**Hand-over note: pocket toy rover**

I visited a publisher of children's play sets. Their Mars set has puzzle roads and a comic, and it lacks a vehicle. They want a small push-along toy rover on four wheels for children of three and up. It needs a dish on the roof that the child can turn, a whip antenna and a beacon, so that it reads as the communications vehicle. Nothing lights up or is powered.

- **Volume:** 20,000 a year.
- **Size and mass:** it must fit a tray space 80 long, 50 wide and 100 mm high with the dish turned any way, and weigh at most 90 g.
- **Roads:** the tiles have bends of 80 mm radius on the centre line and joints up to 1 mm high. Children push at up to 1 m/s, often pressing down as they go.
- **Play:** a press of 2 N on the middle of the roof should sink the toy at least 2 mm, and it should come back by itself. The dish turns all the way round by finger and stays put when the toy lies on its side.
- **Feel:** solid in the hand, not a hollow shell.
- **Abuse:** a child leans on the roof with 100 N. It is dropped from 0.91 m. Anything a child can grip is pulled with 67 N. Trim may bend, but nothing may come off.
- **Points:** none that is sharp by 16 CFR 1500.48.
- **Environment:** dry, indoors, no upkeep.
- **Cost:** €7 at the works, with tools spread over three years.

We have our own woodworking, paint and assembly shops. Regular suppliers cover turned parts, plastics, textiles, wire goods, castings, laser cutting, rubber, presswork, cold-formed parts, printing and packaging.

**Design reasoning**

**What a child does to it**

The rover is x forward, y left and z up from the floor, midway between the axles. Three loads govern: 100 N down on the roof, 67 N on any fitting, and the drop. At the 90 g limit the drop brings 0.09 × 9.81 × 0.91 = 0.8 J. Rolling is easy by comparison: 1 m/s on a 16 mm wheel is about 1,200 rpm, under no more than a finger's press.

**Choices that set the layout**

| Question | Chosen | Alternative, and why it loses |
|---|---|---|
| Body | Solid beech, 64.4 × 34 × 28.5 mm | Moulded shell: feels hollow and adds a mould to the €7 |
| Springing | Both axles in one carrier on one coil spring | A spring at each axle: more pieces, and two guides to fit into an 18 mm wheelbase |
| Wheels | Pressed on axles that turn | Free wheels on headed pins: they scrub less in bends, but the last head must be formed after the wheels are on |
| Dish friction | Screw tight on a bush, with a wave washer | Screw clamping the bracket itself: friction changes with every turn of the driver |

The wheelbase is 18 mm because the axles don't steer. In an 80 mm bend each axle then slips sideways by atan(9/80) = 6.4°; with a 40 mm wheelbase it would be 14°. The price is a toy that tips easily fore and aft.

**Sinking 2.5 mm without rocking**

A zinc upper chassis is screwed under the wood. A zinc lower chassis is screwed to its two posts. The acetal carrier slides between them, and the lower chassis' floor is the upper stop of the body's travel.

The spring has 0.4 mm wire, 6 mm mean diameter and five active coils. Its rate is 80,000 × 0.4⁴ / (8 × 6³ × 5) = 0.24 N/mm. Fitted 4 mm short, it gives 0.95 N, against about 0.7 N of sprung weight, so the body rests on its upper stop. At full travel it gives 1.5 N, so a finger adds about 0.9 N.

The carrier's deck is only 2.7 mm thick. Guided on the posts alone, with at least 0.3 mm of play, the body could rock by 0.3/2.7, or 6°, and more. A pin on the carrier therefore stands inside the spring and runs in a second guide about 12 mm higher. That cuts the rock to about 1.4° each way.

After 2.5 mm the axle tubes meet the upper chassis, and a child's weight bypasses the spring. The wood is then 1.0 mm above the tyres, so the body needs no wheel arches. The lowest metal is 1.4 mm above the road.

**Axles and wheels**

If the child leans on the roof's edge above one wheel, that wheel takes nearly all of the 100 N. With the end float all to one side, the tyre's middle is 4 mm outside the tube's end, so the 2 mm axle sees 100 × 4 / 0.785 = 510 N/mm². Hardened steel, which yields at about 900, still leaves margin. Tubes bored 2.2 mm run dry.

Each axle end is stepped, and the hub is pressed up to the step. That sets 40 mm over the hubs and 0.4 mm of end float without a gauge. A 67 N pull shears the plastic over the 5.7 mm of knurl that bites by 67 / (π × 2 × 5.7) = 1.9 N/mm².

**A dish that stays where it is put**

The bush's sleeve stands 1.22 mm above its flange and the bracket is 0.91 mm thick. The washer therefore has 0.31 mm, against 0.5 mm free, however hard the screw is driven. It should give about 8 N and 6 N·mm of friction, still to be tested. The dish and bracket weigh about 6 g, and on its side their weight asks for less than 0.5 N·mm.

A 67 N pull upward on the dish's rim acts up to 21 mm from the screw and pries over the 3.5 mm flange radius: 67 + 67 × 21/3.5 = 469 N. Eleven millimetres of full thread in beech, at about 8 N/mm², should hold π × 2.2 × 11 × 8 = 610 N. A slanting pull high on the dish's rim would need slightly more, about 620 N, if the sheet didn't bend first; should the screw draw out, it must be longer.

**Roof trim**

The antenna's whip is 2.2 mm thick at the root and 2 mm at the tip. Gripped by its last 5 mm and pulled along its length with 67 N, it sees 67/3.14 = 21 N/mm², while PA6 that has drawn moisture from room air yields at about 45. A whip that ended 1.1 mm thick would pass the 1.02 mm slot of the sharp-point gauge, but it would see 67/1.08 = 62 N/mm², and the tip could tear off. Antenna and beacon have long stems glued into the wood. At 67 N the glue sees only 67 / (π × 3.1 × 11) = 0.6 N/mm² and 67 / (π × 5 × 9.2) = 0.5 N/mm².

**Materials and processes at 20,000 a year**

| Piece | Material | Process, and what it asks |
|---|---|---|
| Body | Beech | Sawn, routed from above and below, painted; all holes upright |
| Upper and lower chassis | Zinc | Die-cast, painted; thin walls with draft |
| Axle carrier | Acetal | Moulded, with a slide on each side for the bearings |
| Wheel hub, 4 | ABS | Moulded; cored from inside |
| Tyre, 4 | TPE that bonds to ABS | Moulded over the hub |
| Wheel face, 4 | ABS | Moulded, cemented in |
| Axle, 2 | 23MnB4 steel | Headed, knurled, hardened, nickel plated |
| Swivel bush | C10C steel | Headed, pierced, nickel plated |
| Dish, dish bracket | DC01 steel | Stamped, spot welded, then plated together; the dish's face is sprayed black last |
| Beacon ring | DC01 steel | Stamped, nickel plated |
| Beacon dome | PC | Moulded in a polished cavity |
| Antenna | PA6 | Moulded lying in the parting plane |
| Spring | Spring steel | Coiled, phosphated |

The cost aim decides the headed axles and bush: at 40,000 axles a year, heading from wire wastes less material and time than turning. It also makes all four wheels alike. One 3.2 mm bit bores for antenna and bush, and one 5.1 mm bit for beacon and chassis spigot.

Bought: two 2.2 × 13 wood screws, two M2 × 6 screws, one ST2.2 × 16 screw and the wave washer. There are no cables or hoses.

**Putting it together**

1. Mould tyres on hubs and cement in the faces. Pass the axles through the carrier and press on the wheels.
2. With the body roof down, screw on the upper chassis. Drop in the spring, then the wheeled carrier.
3. Add the lower chassis, whose unequal tongues enter only one way round, and drive the M2 screws with thread lock.
4. Turn it over. Fit bush, washer, welded dish and screw. Lay on the beacon ring, then glue in beacon and antenna.

It needs no upkeep. The two M2 screws release the running gear for repair.

**Check against the brief**

| Target | Verdict |
|---|---|
| 80 × 50 × 100 mm | Met: about 69 × 44 × 90 with the dish at its widest swing |
| 90 g | Met on the estimate of 77 g |
| 1 mm joints | Clearance met under a finger's press: 1.4 mm at full travel. To be tested under a hard lean, which also flattens the tyres, and at 1 m/s, where a joint may trip the short toy |
| 80 mm bends, 1 m/s | To be tested: the wheels of an axle turn together, so one scrubs. Open: a press ahead of or behind the axles can tip the toy as it is pushed |
| Sink 2 mm at 2 N, and return | Sinking met: 2.5 mm at about 0.9 N. Return to be tested: near the top the spring has only 0.3 N in hand against friction |
| Dish turns and stays | Turns fully; friction to be tested |
| Solid feel | Met: solid beech |
| 100 N lean | Axle met at 510 of about 900 N/mm²; carrier, chassis and wheels to be tested |
| 67 N pull | Antenna's whip met along its length, at 21 of about 45 N/mm². A pull aside, or straight up on the raked whip, also bends its root: to be worked out, and the root thickened if it would tear. To be tested on hubs, tyres, antenna, dish screw, weld and glue, the antenna first |
| 0.91 m drop | To be tested |
| No sharp point | Met as made: the antenna's rounded tip enters the gauge less than 0.2 mm at any tilt, where 0.5 mm counts as sharp, and the exposed sheet corners are rounded 1 mm or more. To be tested again after the drop and the pulls |
| 20,000 a year | Met by the chosen processes |
| €7 | Not costed: to be summed from quotes, with the tools spread over 60,000 toys; served by the wooden body, headed parts, shared bits and one wheel design |

Weak spots:

- **Tipping:** the toy tips at roughly 14°, and a press on the roof ahead of or behind the axles can tip it too. Children press as they push, so this stays open: either the wheelbase grows, with more scrub in bends, or the publisher must say whether such tipping will do.
- **Soft steel:** dish and feed arm take a set at 8 to 30 N, by estimate. They are meant to bend rather than crack.
- **Stiffer whip:** the thickness that holds the pull makes the antenna harder to bend aside, by 2.2³ × 2 / (1.7³ × 1.1) = 3.9 times against a whip that tapers from 1.7 to 1.1 mm. Whether it still gives way under a falling child must be settled before release; if not, it needs a ball on its tip.

design.py (build123d, millimetres) builds the pieces and their assembly, and ends with product, the parts list, where each made piece names the folder of its shop programs. Its other words: bodies: what moves as one, the first standing still; joins: how the copies of a body hold; joints: a tree, each at 0 in the pose drawn; holds_by: the pair that keeps a setting, or hand, or load; flexible: thin and springy; stops: copies that meet at the end of a range; rolls: how it runs on the floor; springs: their two ends; order: each copy with the way it comes from, and how far; show: about six seconds of the product at work; along: threaded on before the wire is fixed; carries: the load of its use; yearly: how many are made in a year; spec: the ratings, loads, sizes and flows of such a product; tolerances: datums, sizes and fits that matter, by piece.

FILE: design.py
"""A push-along toy rover: a beech body on a sprung die-cast chassis, with a dish that swivels."""

from math import cos, radians, sin, tan

from build123d import *


# Stance
WHEEL_D = 16
WHEELBASE = 18
HUB_WIDTH = 40  # over the hubs
AXLE_Z = WHEEL_D / 2
AXLE_XS = (WHEELBASE / 2, -WHEELBASE / 2)
TRAVEL = 2.5  # of the suspension; pressed right down, the wood stays 1 above the tyres
DRAFT = 1

# Body; its origin is on the underside, midway between the axles
BODY_Z = 19.5
BODY_W = 34
BODY_H = 28.5
ROOF_W = 28.2
ROOF_Z = BODY_Z + BODY_H
NOSE_X = 31.5
NOSE_H = 9.5  # of the nose's crease
SIDE_UPRIGHT = 4  # above this the sides curve in toward the roof
ROOF_FRONT = 26
ROOF_REAR = -30
KEEL_REAR = -20.8
TAIL_DROP = 5
FACET_ANGLE = 30  # of the chin and the tail's chamfer, from upright
KEEL_FRONT = NOSE_X - NOSE_H * tan(radians(FACET_ANGLE))
TAIL_X = ROOF_REAR - TAIL_DROP * tan(radians(FACET_ANGLE))
SIDE_R = ((BODY_H - SIDE_UPRIGHT) ** 2 + (BODY_W - ROOF_W) ** 2 / 4) / (BODY_W - ROOF_W)
EDGE_R = 0.6
BODY_SCREW_XS = (14.5, -10.5)
PILOT_D, PILOT_DEPTH = 1.6, 13
SOCKET_D = 5.1  # one bit bores for the dome and the chassis' spigot
REGISTER_DEPTH = 1.5  # takes the chassis' spigot
PIN_ROOM_D, PIN_ROOM_DEPTH = 6, 5.5  # the carrier's guide pin rises into it
STEM_HOLE_D = 3.2  # one bit bores for the antenna and the swivel's bush

# Upper chassis; its origin is on its underside
UPPER_Z = 12
UPPER_H = BODY_Z - UPPER_Z
CHASSIS_W = 19
UPPER_FRONT, UPPER_REAR = 22, -17.5  # at the underside
END_ANGLE = 23.5
RIM_LAND = 0.7
CAST_WALL = 1.3
CAST_R = 0.5
CORNER_R = 0.7
WELL_FRONT, WELL_REAR, WELL_DEPTH = 18.5, -16.3, 0.9
BAY_X, BAY_W = 13, 9  # the well is narrow at the front, where only the narrow tongue enters
NOTCH_W = 4.4  # over each axle tube
PIN_HOLE_D = 4.9  # the upper guide, over the spring
POST_D, POST_Y = 4, 6.3
POST_THREAD, POST_TAP_DRILL, POST_THREAD_DEPTH = 2, 1.6, 5.6  # M2
SCREW_WELL_D, SCREW_HOLE_D, SCREW_HEAD_D, SCREW_WEB = 5, 2.4, 4.4, 1.7
SPIGOT_D, SPIGOT_H = 4.8, 1

# Lower chassis; its origin is on top of its floor
FLOOR_Z = 6.8
FLOOR_T = 1.2
FLOOR_HALF = 11  # the level part of the floor
LIP_FRONT = 16.7  # the lip's lower edge, level with the floor's top
LIP_REAR = -14.5
LIP_T, LIP_R = 1.5, 0.4
LIP_GAP = 0.25  # the posts are the seat, so the lips stay clear
LIP_H = UPPER_Z - FLOOR_Z - LIP_GAP
SPINE_W, SEAT_HALF = 11.2, 6.6  # what the cut-outs for the axle tubes leave of the floor
TONGUE_W, TONGUE_T, TONGUE_H, TONGUE_PLAY = 16, 0.8, 0.85, 0.25
CUP_D, CUP_BORE, CUP_H, CUP_HOLE = 6.1, 4.6, 1.7, 2.4  # round the screw heads

# Axle carrier; its origin is midway between the axles
DECK_T, FLANK_T, DECK_W = 2.7, 2, 16.2  # thinner at the flanks, which pass under the skirts
DECK_TOP = FLOOR_Z + DECK_T
DECK_HALF = 7.4  # from the middle to each axle's room
RAIL_T = 1.6
TUBE_D, TUBE_INNER, TUBE_OUTER = 3.8, 6, 11.8
BEARING_D = 2.2
GUIDE_D = 4.35  # the lower guides, round the posts
PIN_D, PIN_BORE, PIN_H = 4.8, 2.6, 12  # stands in the spring; with the posts it holds the body level within 1.5 degrees

# Spring
SPRING_WIRE, SPRING_D, SPRING_COILS = 0.4, 6.4, 5
SPRING_FREE, SPRING_FITTED = 12.5, 8.5
SPRING_POCKET_D = 7.2

# Axle and wheel; the hub's origin is on its inner end, the tyre's in its middle, the face's on its back
AXLE_D, AXLE_L = 2, 39
AXLE_END_D, AXLE_END_L = 1.5, 1.2  # each end is stepped down, and the hub is pressed on up to the step
KNURL_L = 6
HUB_D, HUB_L = 12, 8
HUB_BORE = 1.97  # the knurl's crests bite about 0.15 deep on the diameter
HUB_END_BORE = 1.55
HUB_MOUTH_D, HUB_MOUTH_DEPTH = 2.1, (HUB_WIDTH - AXLE_L) / 2
HUB_STEP = HUB_L - HUB_MOUTH_DEPTH - AXLE_END_L
HUB_WALL = 1.1
HUB_BOSS_D, HUB_RIBS, HUB_RIB_T = 4.4, 4, 0.9
BEAD_D, BEAD_W = 13.2, 1.6  # the tyre is moulded over it and bonds to the rim
KEYS, KEY_W = 4, 1.6  # gaps in the bead, which the tyre fills
FACE_D, FACE_BORE, FACE_T, FACE_PROUD, FACE_PLAY = 11, 5.2, 1, 0.4, 0.1
FACE_NOTCH_W, FACE_NOTCH_L = 0.9, 1.5
TYRE_W, TYRE_MID = 6.4, 3.6
TYRE_CROWN, TYRE_SHOULDER_R = 0.4, 1.6
HUB_INSET = TYRE_MID - TYRE_W / 2  # rim and tyre stand back from the inner end, so that only the boss rubs
GROOVES, GROOVE_W, GROOVE_DEPTH = 20, 0.6, 0.35
WHEEL_Y = HUB_WIDTH / 2 - HUB_L
WHEEL_TURN = 63
NOTCH_TURNS = (20, 140)

# Dish bracket and dish; their origin is on the swivel's axis, under the bracket
SWIVEL_X, SWIVEL_Y = 15, -3
SHEET_T = 0.91  # left soft: under abuse it bends and doesn't crack
BEND_R = 0.5
PLATE_W = 7.4
HEEL_X, HEEL_ANGLE = -6, 45  # the plate widens under the dish
PIVOT_HOLE = 3.25
HUMP_REAR, HUMP_FRONT, HUMP_H = 5.4, 9.7, 4
HUMP_CORNER_R = 1
FOOT_W, FOOT_H = 2.6, 0.3  # the foot ends level with the plate, clear of the paint
SLIT_W, SLIT_END = 1, 2.2  # between hump and arm
ARM_W = 4.4
ARM_Y = PLATE_W / 2 + SLIT_W + ARM_W / 2
ARM_ROOT, KNEE_L, KNEE_ANGLE = 3.1, 2.2, 45  # the arm starts steeply, which leaves the plate room for the weld
ARM_L, ARM_ANGLE = 12.5, 22
TIP_L, TIP_ANGLE, TIP_R = 4.6, 102, 1.8
DISH_D = 25.5
DISH_DEPTH = 2.2
DISH_LEAN = 15
DISH_X, DISH_Z = -6.9, 14.5  # the middle of the rim
NECK_W, NECK_X = 10, -2.2  # where the tab leaves the bowl and begins to narrow
TAB_W, TAB_END = 7.4, 2.2  # the lap for a spot weld of 3.5
BOWL_R = (DISH_D**2 / 4 + DISH_DEPTH**2) / (2 * DISH_DEPTH)
BOWL_X = DISH_X + (BOWL_R - DISH_DEPTH) * cos(radians(DISH_LEAN))
BOWL_Z = DISH_Z + (BOWL_R - DISH_DEPTH) * sin(radians(DISH_LEAN))

# Swivel: a pan-head screw is driven tight on a flanged bush, whose sleeve alone sets the squeeze of the wave washer
FLANGE_D, FLANGE_T = 7, 0.5  # the wave washer bears on it, off the paint
FLANGE_SEAT_D, FLANGE_SEAT_DEPTH = 7.3, 0.2  # a spot face in the roof, under the bracket
SLEEVE_D, SLEEVE_BORE, SLEEVE_H = 3.1, 2.3, 1.22  # alike above and below the flange
BUSH_HOLE_DEPTH, SWIVEL_PILOT_DEPTH = 1.8, 15.5
WAVE_D, WAVE_BORE, WAVE_T, WAVE_FREE = 7, 3.2, 0.18, 0.5  # under the bracket; it springs back from flat
WAVE_FITTED = SLEEVE_H - SHEET_T  # less than its free height, so it presses the bracket up against the screw's head
BRACKET_Z = ROOF_Z - FLANGE_SEAT_DEPTH + FLANGE_T + WAVE_FITTED

# Beacon; the dome's origin is on its base
BEACON_X = -22.8
DOME_TAPER = 4
DOME_D, DOME_H, DOME_SHOULDER_R, DOME_CROWN = 8.4, 6.1, 3.3, 0.7
DOME_STEM_D, DOME_STEM_L, DOME_CORE_D, DOME_CORE_TOP = 5, 10, 2.8, 3
DOME_HOLE_DEPTH = 10
RING_T = 0.76
RING_BORE = 5.2

# Antenna; its origin is under the foot
ANTENNA_X, ANTENNA_Y = -24.5, -7.5
ANTENNA_FOOT_D, ANTENNA_FOOT_H = 5.8, 1.5
WHIP_D, WHIP_TIP_D, WHIP_L, WHIP_RAKE = 2.2, 2, 40.6, 6.5  # at least 2 thick all the way, so that the tip doesn't tear off in the pull test
WHIP_ROOT_R = 0.4
STEM_D, STEM_L, STEM_HOLE_DEPTH = 3.1, 11, 12
GLUE_GROOVES, GLUE_PITCH, GLUE_GROOVE_W, GLUE_GROOVE_D = 4, 2.2, 0.9, 2.5  # the epoxy keys into them

# Bought screws
WOOD_SCREW_D, WOOD_SCREW_L = 2.2, 13
POST_SCREW_L, PAN_D, PAN_H = 6, 4, 1.6
DISH_SCREW_HEAD_D, DISH_SCREW_HEAD_H, DISH_SCREW_TOP_D, DISH_SCREW_RIM_H = 4.2, 1.83, 2.8, 0.5
DISH_SCREW_L = 16
RECESS_W, RECESS_DEPTH = 0.5, 0.8

LEAD_IN = 0.3
ROOT_R = 0.3  # inside corners of the mouldings
BREAK, FINE_BREAK = 0.2, 0.1  # of small edges
BASE = (Align.CENTER, Align.CENTER, Align.MIN)
TOP = (Align.CENTER, Align.CENTER, Align.MAX)
DISH_PLANE = Plane((DISH_X, ARM_Y, DISH_Z), x_dir=(0, 1, 0), z_dir=(cos(radians(DISH_LEAN)), 0, sin(radians(DISH_LEAN))))  # the rim


def rise(length, angle):
    return length * tan(radians(angle))


def step(point, length, angle):
    """The point that lies so far from another, in a direction measured from +x."""
    return point[0] + length * cos(radians(angle)), point[1] + length * sin(radians(angle))


def near(shapes, *points):
    """Of some vertices or edges, the one nearest to each point."""
    return [shapes.sort_by_distance(p)[0] for p in points]


def bent_strip(middle):
    """The side view of a strip that is bent along a middle line."""
    with BuildSketch() as side:
        with BuildLine():
            FilletPolyline(*middle, radius=BEND_R + SHEET_T / 2)
        trace(line_width=SHEET_T)
    return side.sketch


def make_body():
    with BuildPart() as body:
        with BuildSketch(Plane.XZ):
            Polygon((KEEL_REAR, 0), (KEEL_FRONT, 0), (NOSE_X, NOSE_H), (ROOF_FRONT, BODY_H), (ROOF_REAR, BODY_H), (TAIL_X, BODY_H - TAIL_DROP), align=None)
        extrude(amount=BODY_W, both=True)
        with BuildSketch(Plane.YZ):
            with BuildLine():
                Polyline((0, 0), (BODY_W / 2, 0), (BODY_W / 2, SIDE_UPRIGHT))
                TangentArc((BODY_W / 2, SIDE_UPRIGHT), (ROOF_W / 2, BODY_H), tangent=(0, 1))
                Line((ROOF_W / 2, BODY_H), (0, BODY_H))
                mirror(about=Plane.YZ)
            make_face()
        extrude(amount=2 * NOSE_X, both=True, mode=Mode.INTERSECT)
        fillet(body.edges() - body.edges().filter_by(Axis.X).group_by(Axis.Z)[1], EDGE_R)
        # Roof: the swivel's bush and screw, beacon, antenna
        with Locations((SWIVEL_X, SWIVEL_Y, BODY_H)):
            CounterBoreHole(PILOT_D / 2, STEM_HOLE_D / 2, BUSH_HOLE_DEPTH, SWIVEL_PILOT_DEPTH)
            Hole(FLANGE_SEAT_D / 2, FLANGE_SEAT_DEPTH)
        with Locations((BEACON_X, 0, BODY_H)):
            Hole(SOCKET_D / 2, DOME_HOLE_DEPTH)
        with Locations((ANTENNA_X, ANTENNA_Y, BODY_H)):
            Hole(STEM_HOLE_D / 2, STEM_HOLE_DEPTH)
        # Underside: pilots for the screws, the register round the front one, and room for the guide pin
        with Locations(*[(x, 0) for x in BODY_SCREW_XS]):
            Hole(PILOT_D / 2, PILOT_DEPTH)
        with Locations((BODY_SCREW_XS[0], 0)):
            Hole(SOCKET_D / 2, REGISTER_DEPTH)
        Hole(PIN_ROOM_D / 2, PIN_ROOM_DEPTH)
    return body.part


def make_upper_chassis(tapped=True):
    """A thin tub, open toward the wood, with the spring's pocket, the guide over it and the two guide posts."""
    floor_top = WELL_DEPTH + FLOOR_T
    flare = rise(UPPER_H - RIM_LAND, END_ANGLE)
    end_wall = CAST_WALL / cos(radians(END_ANGLE))
    pocket_top = DECK_TOP + SPRING_FITTED - UPPER_Z
    post_tip = FLOOR_Z - UPPER_Z
    screws = [(x, 0) for x in BODY_SCREW_XS]
    posts = [(0, POST_Y), (0, -POST_Y)]

    with BuildPart() as room:
        with BuildSketch(Plane.XZ):
            front, rear = UPPER_FRONT - end_wall, UPPER_REAR + end_wall
            low, high = rise(floor_top, END_ANGLE), rise(UPPER_H, END_ANGLE)
            Polygon((rear - low, floor_top), (front + low, floor_top), (front + high, UPPER_H), (rear - high, UPPER_H), align=None)
        extrude(amount=CHASSIS_W, both=True)
        with BuildSketch(Plane.YZ):
            Trapezoid(CHASSIS_W - 2 * CAST_WALL + 2 * rise(UPPER_H, DRAFT), UPPER_H, 90 + 3 * DRAFT, align=(Align.CENTER, Align.MIN))
        extrude(amount=2 * UPPER_FRONT, both=True, mode=Mode.INTERSECT)
        fillet(room.edges().group_by(Axis.Z)[1], CORNER_R)
        # Towers over the screws and the spring
        with BuildSketch(Plane.XY.offset(floor_top)):
            with Locations(*screws):
                Circle(SCREW_WELL_D / 2 + CAST_WALL)
        extrude(amount=UPPER_H - floor_top, taper=3 * DRAFT, mode=Mode.SUBTRACT)
        with BuildSketch(Plane.XY.offset(floor_top)):
            Circle(SPRING_POCKET_D / 2 + CAST_WALL)
        extrude(amount=UPPER_H - floor_top, taper=3 * DRAFT, mode=Mode.SUBTRACT)
        fillet(room.faces().sort_by(Axis.Z)[0].edges(), CAST_R)

    with BuildPart() as chassis:
        with BuildSketch(Plane.XZ):
            front, rear = UPPER_FRONT + flare, UPPER_REAR - flare
            Polygon((UPPER_REAR, 0), (UPPER_FRONT, 0), (front, UPPER_H - RIM_LAND), (front + rise(RIM_LAND, 4 * DRAFT), UPPER_H), (rear - rise(RIM_LAND, 4 * DRAFT), UPPER_H), (rear, UPPER_H - RIM_LAND), align=None)
        extrude(amount=CHASSIS_W, both=True)
        with BuildSketch(Plane.YZ):
            Trapezoid(CHASSIS_W + 2 * rise(UPPER_H, DRAFT), UPPER_H, 90 + DRAFT, align=(Align.CENTER, Align.MIN))
        extrude(amount=2 * UPPER_FRONT, both=True, mode=Mode.INTERSECT)
        fillet(chassis.edges().filter_by(lambda e: e.bounding_box().size.Z > 0.1), CORNER_R)
        fillet(chassis.edges().group_by(Axis.Z)[0], LEAD_IN)
        add(room.part, mode=Mode.SUBTRACT)
        # The well with its bay, and the notches that the axle tubes rise into, which are the bump stop
        for front, width in ((BAY_X, CHASSIS_W - 2 * CAST_WALL), (WELL_FRONT, BAY_W)):
            with BuildSketch():
                with Locations(((front + WELL_REAR) / 2, 0)):
                    RectangleRounded(front - WELL_REAR, width, CAST_R)
            extrude(amount=WELL_DEPTH, taper=5 * DRAFT, mode=Mode.SUBTRACT)
        with BuildSketch(Plane.XZ):
            with Locations(*[(x, 0) for x in AXLE_XS]):
                Trapezoid(NOTCH_W, AXLE_Z + TUBE_D / 2 + TRAVEL - UPPER_Z, 45, align=(Align.CENTER, Align.MIN))
        extrude(amount=CHASSIS_W, both=True, mode=Mode.SUBTRACT)
        # Guide posts
        with BuildSketch(Plane.XY.offset(post_tip)):
            with Locations(*posts):
                Circle(POST_D / 2)
        extrude(amount=WELL_DEPTH - post_tip, taper=-DRAFT)
        chamfer(chassis.edges().group_by(Axis.Z)[0], LEAD_IN)
        # Spring pocket, and the guide in its ceiling
        with BuildSketch(Plane.XY.offset(WELL_DEPTH)):
            Circle(SPRING_POCKET_D / 2 + rise(pocket_top - WELL_DEPTH, 3 * DRAFT))
        extrude(amount=pocket_top - WELL_DEPTH, taper=3 * DRAFT, mode=Mode.SUBTRACT)
        fillet(near(chassis.edges().filter_by(GeomType.CIRCLE), (0, 0, pocket_top)), LEAD_IN)
        with BuildSketch(Plane.XY.offset(UPPER_H)):
            Circle(PIN_HOLE_D / 2)
        extrude(amount=pocket_top - UPPER_H, taper=-3 * DRAFT, mode=Mode.SUBTRACT)
        # The spigot that finds the body, and the sunk seats of the wood screws
        with BuildSketch(Plane.XY.offset(UPPER_H)):
            with Locations(screws[0]):
                Circle(SPIGOT_D / 2)
        extrude(amount=SPIGOT_H, taper=10 * DRAFT)
        for x in BODY_SCREW_XS:
            seat = UPPER_H - SCREW_WEB
            cone = (SCREW_HEAD_D - SCREW_HOLE_D) / 2
            with BuildSketch(Plane.XZ.shift_origin((x, 0, 0))) as well:
                Polygon((0, 0), (SCREW_WELL_D / 2 + rise(seat, 3 * DRAFT), 0), (SCREW_WELL_D / 2, seat), (SCREW_HEAD_D / 2, seat), (SCREW_HOLE_D / 2, seat + cone), (SCREW_HOLE_D / 2, UPPER_H + SPIGOT_H), (0, UPPER_H + SPIGOT_H), align=None)
            revolve(well.sketch, Axis((x, 0, 0), (0, 0, 1)), mode=Mode.SUBTRACT)
        if tapped:
            with Locations(*[(x, y, post_tip) for x, y in posts]):
                Cylinder(POST_TAP_DRILL / 2, floor_top - post_tip + CAST_R, align=BASE, mode=Mode.SUBTRACT)
                Cylinder(POST_THREAD / 2, POST_THREAD_DEPTH, align=BASE, mode=Mode.SUBTRACT)
    return chassis.part


def lower_chassis_top():
    """The upper side of the lower chassis in side view, from the rear lip to the front one."""
    flare, knee = rise(LIP_H, END_ANGLE), rise(FLOOR_T, END_ANGLE)
    return [(LIP_REAR + LIP_T - flare, LIP_H), (LIP_REAR + LIP_T - knee, FLOOR_T), (-FLOOR_HALF, 0), (FLOOR_HALF, 0), (LIP_FRONT - LIP_T + knee, FLOOR_T), (LIP_FRONT - LIP_T + flare, LIP_H)]


def make_lower_chassis():
    """A skid plate with a lip at each end. Its floor is the suspension's rebound stop."""
    flare, top = rise(LIP_H, END_ANGLE), lower_chassis_top()
    with BuildPart() as tray:
        with BuildSketch(Plane.XZ) as side:
            Polygon(*reversed(top), (LIP_REAR - flare, LIP_H), (LIP_REAR, 0), (-FLOOR_HALF, -FLOOR_T), (FLOOR_HALF, -FLOOR_T), (LIP_FRONT, 0), (LIP_FRONT + flare, LIP_H), align=None)
            fillet(side.vertices().filter_by(lambda v: v.Y < LIP_H - 1), CAST_R)
        extrude(amount=CHASSIS_W, both=True)
        with BuildSketch(Plane.XY.offset(-FLOOR_T)) as plan:
            Rectangle(4 * LIP_FRONT, CHASSIS_W - 2 * rise(FLOOR_T, 2 * DRAFT))
            for x0, x1 in ((SEAT_HALF, LIP_FRONT - LIP_T), (LIP_REAR + LIP_T, -SEAT_HALF)):
                with Locations(*[((x0 + x1) / 2, s * (SPINE_W + CHASSIS_W) / 2) for s in (1, -1)]):
                    RectangleRounded(x1 - x0, CHASSIS_W, 2 * CAST_R, mode=Mode.SUBTRACT)
        extrude(amount=FLOOR_T + LIP_H, taper=-DRAFT, mode=Mode.INTERSECT)
        # Blends down both sides of each lip
        lips = [(x + way * flare / 2, side * CHASSIS_W / 2, LIP_H / 2) for x, way in ((LIP_FRONT, 1), (LIP_REAR, -1)) for side in (1, -1)]
        fillet(near(tray.edges(), *lips), LIP_R)
        # Tongues that enter the well of the upper chassis; turned round, the wide one lands beside the bay
        with BuildSketch(Plane.XY.offset(LIP_H)):
            with Locations((WELL_FRONT - TONGUE_PLAY - TONGUE_T / 2, 0)):
                Rectangle(TONGUE_T, BAY_W - 2 * TONGUE_PLAY)
            with Locations((WELL_REAR + TONGUE_PLAY + TONGUE_T / 2, 0)):
                Rectangle(TONGUE_T, TONGUE_W)
        extrude(amount=TONGUE_H, taper=8 * DRAFT)
        # Cups round the screw heads
        with BuildSketch(Plane.XY.offset(-FLOOR_T)):
            with GridLocations(0, 2 * POST_Y, 1, 2):
                Circle(CUP_D / 2)
        extrude(amount=-CUP_H, taper=2 * DRAFT)
        with Locations((0, 0, -FLOOR_T)), GridLocations(0, 2 * POST_Y, 1, 2):
            Cone(CUP_BORE / 2, CUP_BORE / 2 - rise(CUP_H, 4 * DRAFT), CUP_H, align=TOP, mode=Mode.SUBTRACT)
            Cone(CUP_HOLE / 2, CUP_HOLE / 2 + rise(FLOOR_T, 4 * DRAFT), FLOOR_T, align=BASE, mode=Mode.SUBTRACT)
    return tray.part


def make_axle_carrier():
    """A deck between two side rails, with an axle tube at each corner and the guide pin in the middle."""
    with BuildPart() as carrier:
        with BuildSketch(Plane.XY.offset(FLOOR_Z - AXLE_Z)):
            Rectangle(WHEELBASE, 2 * TUBE_OUTER)
            with GridLocations(2 * DECK_HALF + WHEELBASE, 0, 2, 1):
                RectangleRounded(WHEELBASE, 2 * TUBE_INNER, ROOT_R, mode=Mode.SUBTRACT)
            with GridLocations(0, 2 * POST_Y, 1, 2):
                Circle(GUIDE_D / 2, mode=Mode.SUBTRACT)
        extrude(amount=DECK_T)
        with BuildSketch(Plane.YZ):
            with Locations((0, FLOOR_Z + FLANK_T - AXLE_Z)):
                Rectangle(2 * TUBE_OUTER, DECK_T, align=(Align.CENTER, Align.MIN))
                Trapezoid(DECK_W, DECK_T, 40, align=(Align.CENTER, Align.MIN), mode=Mode.SUBTRACT)
        extrude(amount=WHEELBASE, both=True, mode=Mode.SUBTRACT)
        # Draft and lead-in of the guides
        with GridLocations(0, 2 * POST_Y, 1, 2):
            Cone(GUIDE_D / 2, GUIDE_D / 2 + rise(DECK_T, 2 * DRAFT), DECK_T, align=BASE, mode=Mode.SUBTRACT)
            with Locations((0, 0, DECK_TOP - AXLE_Z)):
                Cone(GUIDE_D / 2, GUIDE_D / 2 + LEAD_IN, LEAD_IN, align=TOP, mode=Mode.SUBTRACT)
        # The guide pin, cored from below
        with Locations((0, 0, DECK_TOP - AXLE_Z)):
            Cone(PIN_D / 2, PIN_D / 2 - rise(PIN_H, DRAFT / 2), PIN_H, align=BASE)
        fillet(carrier.edges(Select.LAST).group_by(Axis.Z)[0], ROOT_R)
        chamfer(carrier.edges().group_by(Axis.Z)[-1], 2 * LEAD_IN)
        with Locations((0, 0, FLOOR_Z - AXLE_Z)):
            Cone(PIN_BORE / 2, PIN_BORE / 2 - rise(DECK_T + PIN_H, DRAFT / 2), DECK_T + PIN_H, align=BASE, mode=Mode.SUBTRACT)
        # Rails and axle tubes
        with BuildSketch(Plane.XZ.offset(TUBE_OUTER - RAIL_T), Plane.XZ.offset(-TUBE_OUTER)):
            SlotCenterToCenter(WHEELBASE, TUBE_D)
        extrude(amount=RAIL_T)
        with BuildSketch(Plane.XZ.offset(TUBE_INNER), Plane.XZ.offset(RAIL_T - TUBE_OUTER)):
            with GridLocations(WHEELBASE, 0, 2, 1):
                Circle(TUBE_D / 2)
        extrude(amount=TUBE_OUTER - RAIL_T - TUBE_INNER)
        roots = [(0, side * (TUBE_OUTER - RAIL_T), FLOOR_Z - AXLE_Z + z) for side in (1, -1) for z in (0, FLANK_T)]
        fillet(near(carrier.edges(), *roots), ROOT_R)
        with BuildSketch(Plane.XZ):
            with GridLocations(WHEELBASE, 0, 2, 1):
                Circle(BEARING_D / 2)
        extrude(amount=TUBE_OUTER, both=True, mode=Mode.SUBTRACT)
        sides = carrier.faces().sort_by(Axis.Y)
        chamfer(sides[0].inner_wires().edges() + sides[-1].inner_wires().edges(), BREAK)
    return carrier.part


def make_spring():
    with BuildPart() as spring:
        Cylinder(SPRING_D / 2, SPRING_FITTED, align=BASE)
        Hole(SPRING_D / 2 - SPRING_WIRE)
    return spring.part


def make_axle():
    """Knurled behind both stepped ends, where the hubs are pressed on."""
    with BuildPart() as axle:
        Cylinder(AXLE_D / 2, AXLE_L - 2 * AXLE_END_L)
        chamfer(axle.edges().filter_by(GeomType.CIRCLE), FINE_BREAK)
        Cylinder(AXLE_END_D / 2, AXLE_L)
    return axle.part


def make_wheel_hub():
    r, boss, seat = HUB_D / 2, HUB_BOSS_D / 2, HUB_L - FACE_T
    lip, web = HUB_L - FACE_PROUD, seat - HUB_WALL
    low, high = TYRE_MID - BEAD_W / 2, TYRE_MID + BEAD_W / 2
    outer, inner = FACE_D / 2 + FACE_PLAY, FACE_BORE / 2 - FACE_PLAY
    lean = rise(web, 1.5 * DRAFT)
    with BuildPart() as pockets:
        with BuildSketch(Plane.XZ):
            Polygon((boss, 0), (r - HUB_WALL, 0), (r - HUB_WALL - lean, web), (boss + lean, web), align=None)
        revolve(axis=Axis.Z)
        with BuildSketch():
            with PolarLocations(r / 2, HUB_RIBS):
                Rectangle(r, HUB_RIB_T)
        extrude(amount=web, taper=-DRAFT, mode=Mode.SUBTRACT)
        fillet(pockets.edges() - pockets.edges().group_by(Axis.Z)[0], ROOT_R)
    with BuildPart() as hub:
        with BuildSketch(Plane.XZ) as section:
            mouth = [(HUB_MOUTH_D / 2, HUB_L), (HUB_MOUTH_D / 2 - FINE_BREAK, HUB_L - HUB_MOUTH_DEPTH), (HUB_END_BORE / 2, HUB_L - HUB_MOUTH_DEPTH)]
            bore = [*mouth, (HUB_END_BORE / 2, HUB_STEP), (HUB_BORE / 2, HUB_STEP), (HUB_BORE / 2, 2 * LEAD_IN), (HUB_BORE / 2 + LEAD_IN, 0)]
            back = [(boss - LEAD_IN, 0), (boss - LEAD_IN / 2, HUB_INSET), (r, HUB_INSET)]
            rim = [(r, low), (BEAD_D / 2, low + LEAD_IN), (BEAD_D / 2, high - LEAD_IN), (r, high), (r, high + BEAD_W), (r - rise(lip - high, DRAFT), lip)]
            front = [(outer, lip), (outer - lip + seat, seat), (inner, seat), (inner, HUB_L)]
            Polygon(*bore, *back, *rim, *front, align=None)
            fillet(near(section.vertices(), back[1], rim[0], rim[3], front[1]), ROOT_R)
        revolve(axis=Axis.Z)
        add(pockets.part, mode=Mode.SUBTRACT)
        # Gaps in the bead, for the tyre's keys
        with BuildSketch(Plane.XY.offset(low)):
            with PolarLocations(r, KEYS, start_angle=180 / KEYS):
                Rectangle(BEAD_D - HUB_D, KEY_W, align=(Align.MIN, Align.CENTER))
        extrude(amount=BEAD_W, mode=Mode.SUBTRACT)
    return hub.part


def make_wheel_face():
    with BuildPart() as face:
        with BuildSketch():
            Circle(FACE_D / 2)
            Circle(FACE_BORE / 2, mode=Mode.SUBTRACT)
        extrude(amount=FACE_T)
        chamfer(face.edges().group_by(Axis.Z)[0].sort_by(SortBy.RADIUS)[-1], FACE_T - FACE_PROUD)
        with BuildSketch():
            with Locations((FACE_D / 2, 0)):
                Trapezoid(FACE_NOTCH_W, FACE_NOTCH_L, 82, rotation=90, align=(Align.CENTER, Align.MIN))
        extrude(amount=FACE_T, mode=Mode.SUBTRACT)
    return face.part


def make_tyre():
    """Moulded over the hub, so its seat is the hub's rim."""
    r, bore, half = WHEEL_D / 2, HUB_D / 2 - LEAD_IN, TYRE_W / 2
    with BuildPart() as tyre:
        with BuildSketch(Plane.XZ) as section:
            with BuildLine():
                ThreePointArc((r - TYRE_CROWN, -half), (r, 0), (r - TYRE_CROWN, half))
                Polyline((r - TYRE_CROWN, half), (bore, half), (bore, -half), (r - TYRE_CROWN, -half))
            make_face()
            fillet(section.vertices().group_by(Axis.X)[-1], TYRE_SHOULDER_R)
        revolve(axis=Axis.Z)
        with Locations((0, 0, -TYRE_MID)):
            add(make_wheel_hub(), mode=Mode.SUBTRACT)
        # Cross grooves, which run out toward the shoulders
        with BuildSketch():
            with PolarLocations(r - GROOVE_DEPTH, GROOVES, start_angle=180 / GROOVES):
                Trapezoid(2 * GROOVE_W, 2 * GROOVE_DEPTH, 65, rotation=90, align=(Align.CENTER, Align.MAX))
        extrude(amount=half, both=True, mode=Mode.SUBTRACT)
    return tyre.part


def hump_line():
    """The middle of the sheet, from the pivot over the hump to its foot."""
    m = SHEET_T / 2
    return [(0, m), (HUMP_REAR + m, m), (HUMP_REAR + m, HUMP_H - m), (HUMP_FRONT - m, HUMP_H - m), (HUMP_FRONT - m, 0)]


def arm_line():
    """The middle of the sheet, from the slit's end over the knee and up the feed arm to its tip."""
    root = (ARM_ROOT - rise(SHEET_T / 2, KNEE_ANGLE / 2), SHEET_T / 2)
    knee = step(root, KNEE_L, KNEE_ANGLE)
    elbow = step(knee, ARM_L, ARM_ANGLE)
    return [(SLIT_END, SHEET_T / 2), root, knee, elbow, step(elbow, TIP_L, TIP_ANGLE)]


def plate_corners():
    """The edge of the bracket's plate: round the pivot, aslant out to the heel, along the dish's neck and in to the arm."""
    half, outside = PLATE_W / 2, ARM_Y + NECK_W / 2
    x, taper = -rise(half, HEEL_ANGLE / 2), (NECK_W - ARM_W) / 2
    return [(x, -half), (HEEL_X, rise(x - HEEL_X, HEEL_ANGLE) - half), (HEEL_X, outside), (SLIT_END - taper, outside), (SLIT_END, outside - taper)]


def make_dish_bracket():
    """One stamping: the plate on the bush, the hump that a finger turns it by, and the feed arm."""
    half = PLATE_W / 2
    with BuildPart() as hump:
        extrude(Plane.XZ * bent_strip(hump_line()), amount=half, both=True)
        with BuildSketch(Plane.YZ.offset(HUMP_FRONT)) as leg:
            with Locations((0, FOOT_H)):
                Rectangle(2 * PLATE_W, 2 * HUMP_CORNER_R + 2 * FOOT_H)
                RectangleRounded(PLATE_W, HUMP_H, HUMP_CORNER_R, align=(Align.CENTER, Align.MIN), mode=Mode.SUBTRACT)
                Rectangle(FOOT_W, 2 * FOOT_H, mode=Mode.SUBTRACT)
        extrude(leg.sketch, amount=-2 * SHEET_T, mode=Mode.SUBTRACT)
    with BuildPart() as arm:
        extrude(Plane.XZ.offset(-ARM_Y) * bent_strip(arm_line()), amount=ARM_W / 2, both=True)
        fillet(arm.faces().sort_by(Axis.Z)[-1].edges().group_by(SortBy.LENGTH)[0], TIP_R)
    with BuildPart() as bracket:
        add([hump.part, arm.part])
        with BuildSketch() as plate:
            nose, *heel, shoulder = plate_corners()
            Polygon((SLIT_END, -half), shoulder, *reversed(heel), nose, align=None)
            fillet(near(plate.vertices(), nose), half)
            fillet(near(plate.vertices(), *heel), HUMP_CORNER_R)
            with Locations((SLIT_END, half + SLIT_W / 2)):
                Circle(SLIT_W / 2, mode=Mode.SUBTRACT)
        extrude(amount=SHEET_T)
        Hole(PIVOT_HOLE / 2)
    return bracket.part


def dish_form(offset):
    """The room in front of the dish and over its tab, grown by offset: by nothing for the face, by the sheet for the back."""
    radius, level = BOWL_R + offset, 2 * SHEET_T - offset
    with BuildPart() as form:
        with BuildSketch(Plane.XZ.offset(-ARM_Y)) as section:
            with Locations((BOWL_X, BOWL_Z)):
                Circle(radius)
            with Locations((BOWL_X, level)):
                Rectangle(2 * radius, 2 * radius, align=(Align.MAX, Align.MIN), mode=Mode.INTERSECT)
            fillet(section.vertices().sort_by(Axis.X)[0], SHEET_T + offset)
        revolve(axis=Axis((BOWL_X, ARM_Y, 0), (0, 0, 1)))
    return form.part


def make_dish():
    """A shallow bowl; its tab is spot welded on the bracket's plate, with its end at the root of the arm."""
    with BuildPart() as outline:
        with BuildSketch(DISH_PLANE):
            Circle(DISH_D / 2)
        extrude(amount=2 * DISH_DEPTH, both=True)
        with BuildSketch() as tab:
            side = [(DISH_X, NECK_W / 2), (NECK_X, NECK_W / 2), (0, TAB_W / 2), (TAB_END, ARM_W / 2)]
            Polygon(*[(x, ARM_Y - y) for x, y in side], *[(x, ARM_Y + y) for x, y in reversed(side)], align=None)
            fillet(tab.vertices().filter_by(lambda v: v.X > DISH_X + 1), HUMP_CORNER_R)
        extrude(amount=HUMP_H)
    with BuildPart() as dish:
        add(dish_form(SHEET_T))
        add(dish_form(0), mode=Mode.SUBTRACT)
        add(outline.part, mode=Mode.INTERSECT)
    return dish.part


def make_swivel_bush():
    """Either sleeve goes into the roof; the other carries wave washer and bracket. Its origin is in the middle."""
    with BuildPart() as bush:
        Cylinder(SLEEVE_D / 2, FLANGE_T + 2 * SLEEVE_H)
        chamfer(bush.edges().filter_by(GeomType.CIRCLE), FINE_BREAK)
        Cylinder(FLANGE_D / 2, FLANGE_T)
        Hole(SLEEVE_BORE / 2)
    return bush.part


def make_beacon_dome():
    r, stem, core = DOME_D / 2, DOME_STEM_D / 2, DOME_CORE_D / 2
    shoulder = (r - rise(DOME_H, DOME_TAPER), DOME_H - DOME_CROWN)
    with BuildPart() as dome:
        with BuildSketch(Plane.XZ) as section:
            with BuildLine():
                TangentArc((0, DOME_H), shoulder, tangent=(1, 0))
                tip = stem - rise(DOME_STEM_L, DRAFT / 2)
                Polyline(shoulder, (r, 0), (stem, 0), (tip, LEAD_IN - DOME_STEM_L), (tip - LEAD_IN, -DOME_STEM_L), (core, -DOME_STEM_L), (core - rise(DOME_STEM_L + DOME_CORE_TOP, DRAFT), DOME_CORE_TOP), (0, DOME_CORE_TOP), (0, DOME_H))
            make_face()
            fillet(near(section.vertices(), shoulder), DOME_SHOULDER_R)
            fillet(near(section.vertices(), (core, DOME_CORE_TOP)), 1)
        revolve(axis=Axis.Z)
    return dome.part


def make_beacon_ring():
    with BuildPart() as ring:
        Cylinder(DOME_D / 2, RING_T, align=BASE)
        Hole(RING_BORE / 2)
    return ring.part


def make_antenna():
    r, root = STEM_D / 2, GLUE_GROOVE_D / 2
    with BuildPart() as antenna:
        with BuildSketch(Plane.XZ):
            Polygon((0, -STEM_L), (r - LEAD_IN, -STEM_L), (r, LEAD_IN - STEM_L), (r, 0), (ANTENNA_FOOT_D / 2, 0), (ANTENNA_FOOT_D / 2, ANTENNA_FOOT_H), (0, ANTENNA_FOOT_H), align=None)
            with Locations(*[(root, -k * GLUE_PITCH) for k in range(1, GLUE_GROOVES + 1)]):
                Trapezoid(GLUE_GROOVE_W, r - root, 60, rotation=90, align=(Align.CENTER, Align.MAX), mode=Mode.SUBTRACT)
        revolve(axis=Axis.Z)
        fillet(antenna.edges().group_by(Axis.Z)[-1], BREAK)
        with Locations(Location((0, 0, ANTENNA_FOOT_H), (0, -WHIP_RAKE, 0))), Locations((0, 0, -LEAD_IN)):
            Cone(WHIP_D / 2, WHIP_TIP_D / 2, WHIP_L + LEAD_IN, align=BASE)
        fillet(antenna.faces().filter_by(Plane.XY).sort_by(Axis.Z)[-1].inner_wires().edges(), WHIP_ROOT_R)
        fillet(antenna.edges().filter_by(GeomType.CIRCLE).sort_by(Axis.Z)[-1], 0.4)
    return antenna.part


def make_wood_screw():
    r = WOOD_SCREW_D / 2
    with BuildPart() as screw:
        with BuildSketch(Plane.XZ):
            Polygon((0, 0), (0, -WOOD_SCREW_L), (0.1, -WOOD_SCREW_L), (r, 1.2 * WOOD_SCREW_D - WOOD_SCREW_L), (r, -r), (SCREW_HEAD_D / 2, 0), align=None)
        revolve(axis=Axis.Z)
        with PolarLocations(0, 2, angular_range=180):  # cross recess
            Box(WOOD_SCREW_D, RECESS_W, RECESS_DEPTH, align=TOP, mode=Mode.SUBTRACT)
    return screw.part


def make_post_screw():
    """ISO 7045 M2."""
    with BuildPart() as screw:
        Cylinder(PAN_D / 2, PAN_H, align=BASE)
        fillet(screw.edges().group_by(Axis.Z)[-1], 0.9)
        Cylinder(POST_THREAD / 2, POST_SCREW_L, align=TOP)
        chamfer(screw.edges().group_by(Axis.Z)[0], 0.24)
        with Locations((0, 0, PAN_H)), PolarLocations(0, 2, angular_range=180):  # cross recess
            Box(POST_THREAD, RECESS_W, RECESS_DEPTH, align=TOP, mode=Mode.SUBTRACT)
    return screw.part


def make_dish_screw():
    """Pan-head tapping screw ST2.2."""
    r, head = WOOD_SCREW_D / 2, DISH_SCREW_HEAD_D / 2
    rim, top = (head, DISH_SCREW_RIM_H), (DISH_SCREW_TOP_D / 2, DISH_SCREW_HEAD_H)
    with BuildPart() as screw:
        with BuildSketch(Plane.XZ):
            with BuildLine():
                Polyline(top, (0, DISH_SCREW_HEAD_H), (0, -DISH_SCREW_L), (BREAK, -DISH_SCREW_L), (r, 0.8 * WOOD_SCREW_D - DISH_SCREW_L), (r, 0), (head, 0), rim)
                TangentArc(rim, top, tangent=(0, 1))
            make_face()
        revolve(axis=Axis.Z)
        with Locations((0, 0, DISH_SCREW_HEAD_H)), PolarLocations(0, 2, angular_range=180):  # cross recess
            Box(WOOD_SCREW_D, RECESS_W, RECESS_DEPTH, align=TOP, mode=Mode.SUBTRACT)
    return screw.part


def make_wave_washer():
    """Bowed, and drawn as squeezed: its edges bear on the bracket and its crown on the bush's flange."""
    bow = WAVE_FITTED - WAVE_T
    radius = (WAVE_D**2 / 4 + bow**2) / (2 * bow)
    with BuildPart() as washer:
        with BuildSketch(Plane.XZ):
            with Locations((0, bow - radius)):
                Circle(radius + WAVE_T)
                Circle(radius, mode=Mode.SUBTRACT)
        extrude(amount=WAVE_D, both=True)
        Cylinder(WAVE_D / 2, WAVE_D, mode=Mode.INTERSECT)
        Hole(WAVE_BORE / 2)
    return washer.part


def wheel_places(turns):
    """Wheels 1 and 2 are the front ones, 1 and 3 the right ones."""
    return [Location((x, side * WHEEL_Y, AXLE_Z)) * Rot(0, turn, 0) * Rot(-90 * side, 0, 0) for x, turn in zip(AXLE_XS, turns) for side in (-1, 1)]


WHEELS = wheel_places((WHEEL_TURN, WHEEL_TURN))
SWIVEL = Location((SWIVEL_X, SWIVEL_Y, BRACKET_Z))

if __name__ == "__main__":
    axle, hub, tyre, face = make_axle(), make_wheel_hub(), make_tyre(), make_wheel_face()
    wood_screw, post_screw = make_wood_screw(), make_post_screw()
    assembly = Compound(children=[
        Location((0, 0, BODY_Z)) * make_body(),  # Body-1
        Location((0, 0, UPPER_Z)) * make_upper_chassis(),  # Upper chassis-1
        Location((0, 0, FLOOR_Z)) * make_lower_chassis(),  # Lower chassis-1
        Location((0, 0, AXLE_Z)) * make_axle_carrier(),  # Axle carrier-1
        Location((0, 0, DECK_TOP)) * make_spring(),  # Spring-1
        *[Location((x, 0, AXLE_Z), (90, 0, 0)) * axle for x in AXLE_XS],  # Axle
        *[place * hub for place in WHEELS],  # Wheel hub
        *[place * Location((0, 0, TYRE_MID)) * tyre for place in WHEELS],  # Tyre
        *[place * Location((0, 0, HUB_L - FACE_T)) * face for place in wheel_places(NOTCH_TURNS)],  # Wheel face
        *[Location((x, 0, BODY_Z - SCREW_WEB), (180, 0, 0)) * wood_screw for x in BODY_SCREW_XS],  # Body screw
        *[Location((0, y, FLOOR_Z - FLOOR_T), (180, 0, 0)) * post_screw for y in (-POST_Y, POST_Y)],  # Post screw, thread lock
        SWIVEL * Location((0, 0, -WAVE_FITTED - FLANGE_T / 2)) * make_swivel_bush(),  # Swivel bush-1
        SWIVEL * make_dish_bracket(),  # Dish bracket-1
        SWIVEL * make_dish(),  # Dish-1
        SWIVEL * Rot(180, 0, 0) * make_wave_washer(),  # Wave washer-1
        SWIVEL * Location((0, 0, SHEET_T)) * make_dish_screw(),  # Dish screw-1
        Location((BEACON_X, 0, ROOF_Z)) * make_beacon_ring(),  # Beacon ring-1
        Location((BEACON_X, 0, ROOF_Z + RING_T)) * make_beacon_dome(),  # Beacon dome-1
        Location((ANTENNA_X, ANTENNA_Y, ROOF_Z)) * make_antenna(),  # Antenna-1
    ])

UP, DOWN = [0, 0, 1], [0, 0, -1]
OUTWARD = {1: [0, -1, 0], 2: [0, 1, 0], 3: [0, -1, 0], 4: [0, 1, 0]}
PULL_TEST = 67  # newtons on whatever a child of three can grip: sheet may bend, but nothing may come off

product = {
    "name": "Push-along toy rover",
    "yearly": 20000,
    "pieces": {
        "Body": {"folder": "body", "material": "beech", "finish": "white paint"},
        "Upper chassis": {"folder": "upper_chassis", "material": "zinc", "finish": "#1b1940 paint"},
        "Lower chassis": {"folder": "lower_chassis", "material": "zinc", "finish": "#121c52 paint"},
        "Axle carrier": {"folder": "axle_carrier", "material": "acetal (POM)", "finish": "black plastic"},
        "Spring": {"folder": "spring", "material": "spring steel", "finish": "blackened steel"},  # phosphated music wire
        "Axle": {"folder": "axle", "material": "bolt steel 23MnB4", "finish": "nickel"},
        "Wheel hub": {"folder": "wheel_hub", "material": "ABS", "finish": "black plastic"},
        "Tyre": {"folder": "tyre", "material": "TPE", "finish": "black rubber"},  # a grade that bonds to ABS
        "Wheel face": {"folder": "wheel_face", "material": "ABS", "finish": "white plastic"},
        "Dish bracket": {"folder": "dish_bracket", "material": "steel DC01", "finish": "nickel"},
        "Dish": {"folder": "dish", "material": "steel DC01", "finish": "black paint"},  # plated with the bracket; only the face is sprayed, and edge and back stay bright
        "Swivel bush": {"folder": "swivel_bush", "material": "cold-heading steel C10C", "finish": "nickel"},
        "Beacon ring": {"folder": "beacon_ring", "material": "steel DC01", "finish": "nickel"},
        "Beacon dome": {"folder": "beacon_dome", "material": "PC", "finish": "#0c0cb4 plastic"},  # the blue is translucent
        "Antenna": {"folder": "antenna", "material": "PA6", "finish": "black plastic"},  # unfilled: the whip bends aside and comes back
        "Body screw": {"bought": f"WOOD {WOOD_SCREW_D}x{WOOD_SCREW_L}"},
        "Post screw, thread lock": {"bought": f"ISO7045 M{POST_THREAD}x{POST_SCREW_L}"},
        "Dish screw": {"bought": f"TAPPING {WOOD_SCREW_D}x{DISH_SCREW_L}"},
        "Wave washer": {"bought": f"curved wave spring washer {WAVE_BORE} x {WAVE_D} x {WAVE_T}, free height {WAVE_FREE}", "material": "stainless spring steel 301", "finish": "stainless steel", "grams": 0.04, "flexible": True},
    },
    "bodies": {
        "carrier": ["Axle carrier-1", "Spring-1"],
        "hull": ["Body-1", "Upper chassis-1", "Lower chassis-1", "Body screw-1", "Body screw-2", "Post screw, thread lock-1", "Post screw, thread lock-2", "Swivel bush-1", "Wave washer-1", "Dish screw-1", "Beacon ring-1", "Beacon dome-1", "Antenna-1"],
        "front wheels": ["Axle-1", *[f"{piece}-{n}" for n in (1, 2) for piece in ("Wheel hub", "Tyre", "Wheel face")]],
        "rear wheels": ["Axle-2", *[f"{piece}-{n}" for n in (3, 4) for piece in ("Wheel hub", "Tyre", "Wheel face")]],
        "dish": ["Dish bracket-1", "Dish-1"],
    },
    "joins": [
        *[[f"Wheel hub-{n}", f"Axle-{(n + 1) // 2}", "press"] for n in OUTWARD],
        *[[f"Tyre-{n}", f"Wheel hub-{n}", "overmould"] for n in OUTWARD],
        *[[f"Wheel face-{n}", f"Wheel hub-{n}", "glue"] for n in OUTWARD],
        ["Dish-1", "Dish bracket-1", "weld"],  # one spot weld in the middle of the tab, before plating
        ["Beacon dome-1", "Body-1", "glue"],
        ["Antenna-1", "Body-1", "glue"],
    ],
    "joints": [
        {"name": "front axle", "type": "hinge", "on": "carrier", "moves": "front wheels", "at": [AXLE_XS[0], 0, AXLE_Z], "axis": [0, 1, 0]},
        {"name": "rear axle", "type": "hinge", "on": "carrier", "moves": "rear wheels", "at": [AXLE_XS[1], 0, AXLE_Z], "axis": [0, 1, 0]},
        {"name": "suspension", "type": "slide", "on": "carrier", "moves": "hull", "at": [0, 0, UPPER_Z], "axis": DOWN, "range": [0, TRAVEL]},
        {"name": "dish swivel", "type": "hinge", "on": "hull", "moves": "dish", "at": [SWIVEL_X, SWIVEL_Y, BRACKET_Z], "axis": UP, "holds_by": ["Wave washer-1", "Dish bracket-1"]},
    ],
    "stops": [
        {"joint": "suspension", "at": 0, "between": ["Lower chassis-1", "Axle carrier-1"]},
        {"joint": "suspension", "at": TRAVEL, "between": ["Upper chassis-1", "Axle carrier-1"]},
    ],
    "springs": [{"copy": "Spring-1", "from": ["carrier", [0, 0, DECK_TOP]], "to": ["hull", [0, 0, DECK_TOP + SPRING_FITTED]]}],
    "rolls": {"along": [1, 0, 0], "wheels": [["front axle", "Tyre-1"], ["rear axle", "Tyre-3"]]},
    "order": [
        {"put": ["Body-1"]},
        {"put": ["Upper chassis-1"], "from": DOWN, "travel": 10},
        {"put": ["Body screw-1", "Body screw-2"], "from": DOWN, "travel": 25},
        {"put": ["Spring-1"], "from": DOWN, "travel": 15},
        {"group": "running gear", "steps": [
            {"put": ["Axle carrier-1"]},
            {"put": ["Axle-1", "Axle-2"], "from": OUTWARD[1], "travel": 35},
            *[item for n, way in OUTWARD.items() for item in (
                {"group": f"wheel {n}", "steps": [{"put": [f"Wheel hub-{n}"]}, {"put": [f"Tyre-{n}"], "from": way, "travel": 10}, {"put": [f"Wheel face-{n}"], "from": way, "travel": 3}]},  # the tyre is moulded on
                {"put": [f"@wheel {n}"], "from": way, "travel": 10},
            )],
        ]},
        {"put": ["@running gear"], "from": DOWN, "travel": 20},
        {"put": ["Lower chassis-1"], "from": DOWN, "travel": 15},
        {"put": ["Post screw, thread lock-1", "Post screw, thread lock-2"], "from": DOWN, "travel": 12},
        {"put": ["Swivel bush-1"], "from": UP, "travel": 4},
        {"put": ["Wave washer-1"], "from": UP, "travel": 5},
        {"group": "dish", "steps": [{"put": ["Dish bracket-1"]}, {"put": ["Dish-1"], "from": UP, "travel": 12}]},
        {"put": ["@dish"], "from": UP, "travel": 5},
        {"put": ["Dish screw-1"], "from": UP, "travel": 30},
        {"put": ["Beacon ring-1"], "from": UP, "travel": 3},
        {"put": ["Beacon dome-1"], "from": UP, "travel": 10},
        {"put": ["Antenna-1"], "from": UP, "travel": 18},
    ],
    "show": [
        {"move": {"roll": 60}, "seconds": 1.4},
        {"move": {"suspension": TRAVEL}, "seconds": 0.5},
        {"move": {"suspension": 0}, "seconds": 0.3},
        {"move": {"suspension": TRAVEL}, "seconds": 0.5},
        {"move": {"suspension": 0}, "seconds": 0.3},
        {"move": {"dish swivel": 360}, "seconds": 2},
        {"move": {"roll": 0}, "seconds": 1.2},
    ],
    "tolerances": {  # the sleeve's height sets the squeeze of the wave washer
        "Swivel bush": {"datums": [[(FLANGE_D + SLEEVE_D) / 4, 0, FLANGE_T / 2]], "features": [{"at": [(SLEEVE_D + SLEEVE_BORE) / 4, 0, FLANGE_T / 2 + SLEEVE_H], "place": 0.07}]},
    },
    "carries": [{"on": ["Body-1"], "newtons": 100}],  # a child leans on the roof
    "spec": {
        "grams": 77,
        "use": "toy", "drop_mm": 910,
        "loads": [{"on": copy, "newtons": PULL_TEST, "way": way} for copy, way in (("Dish-1", UP), ("Beacon dome-1", UP), ("Antenna-1", UP), ("Wheel hub-1", OUTWARD[1]), ("Tyre-1", OUTWARD[1]))],
    },
}
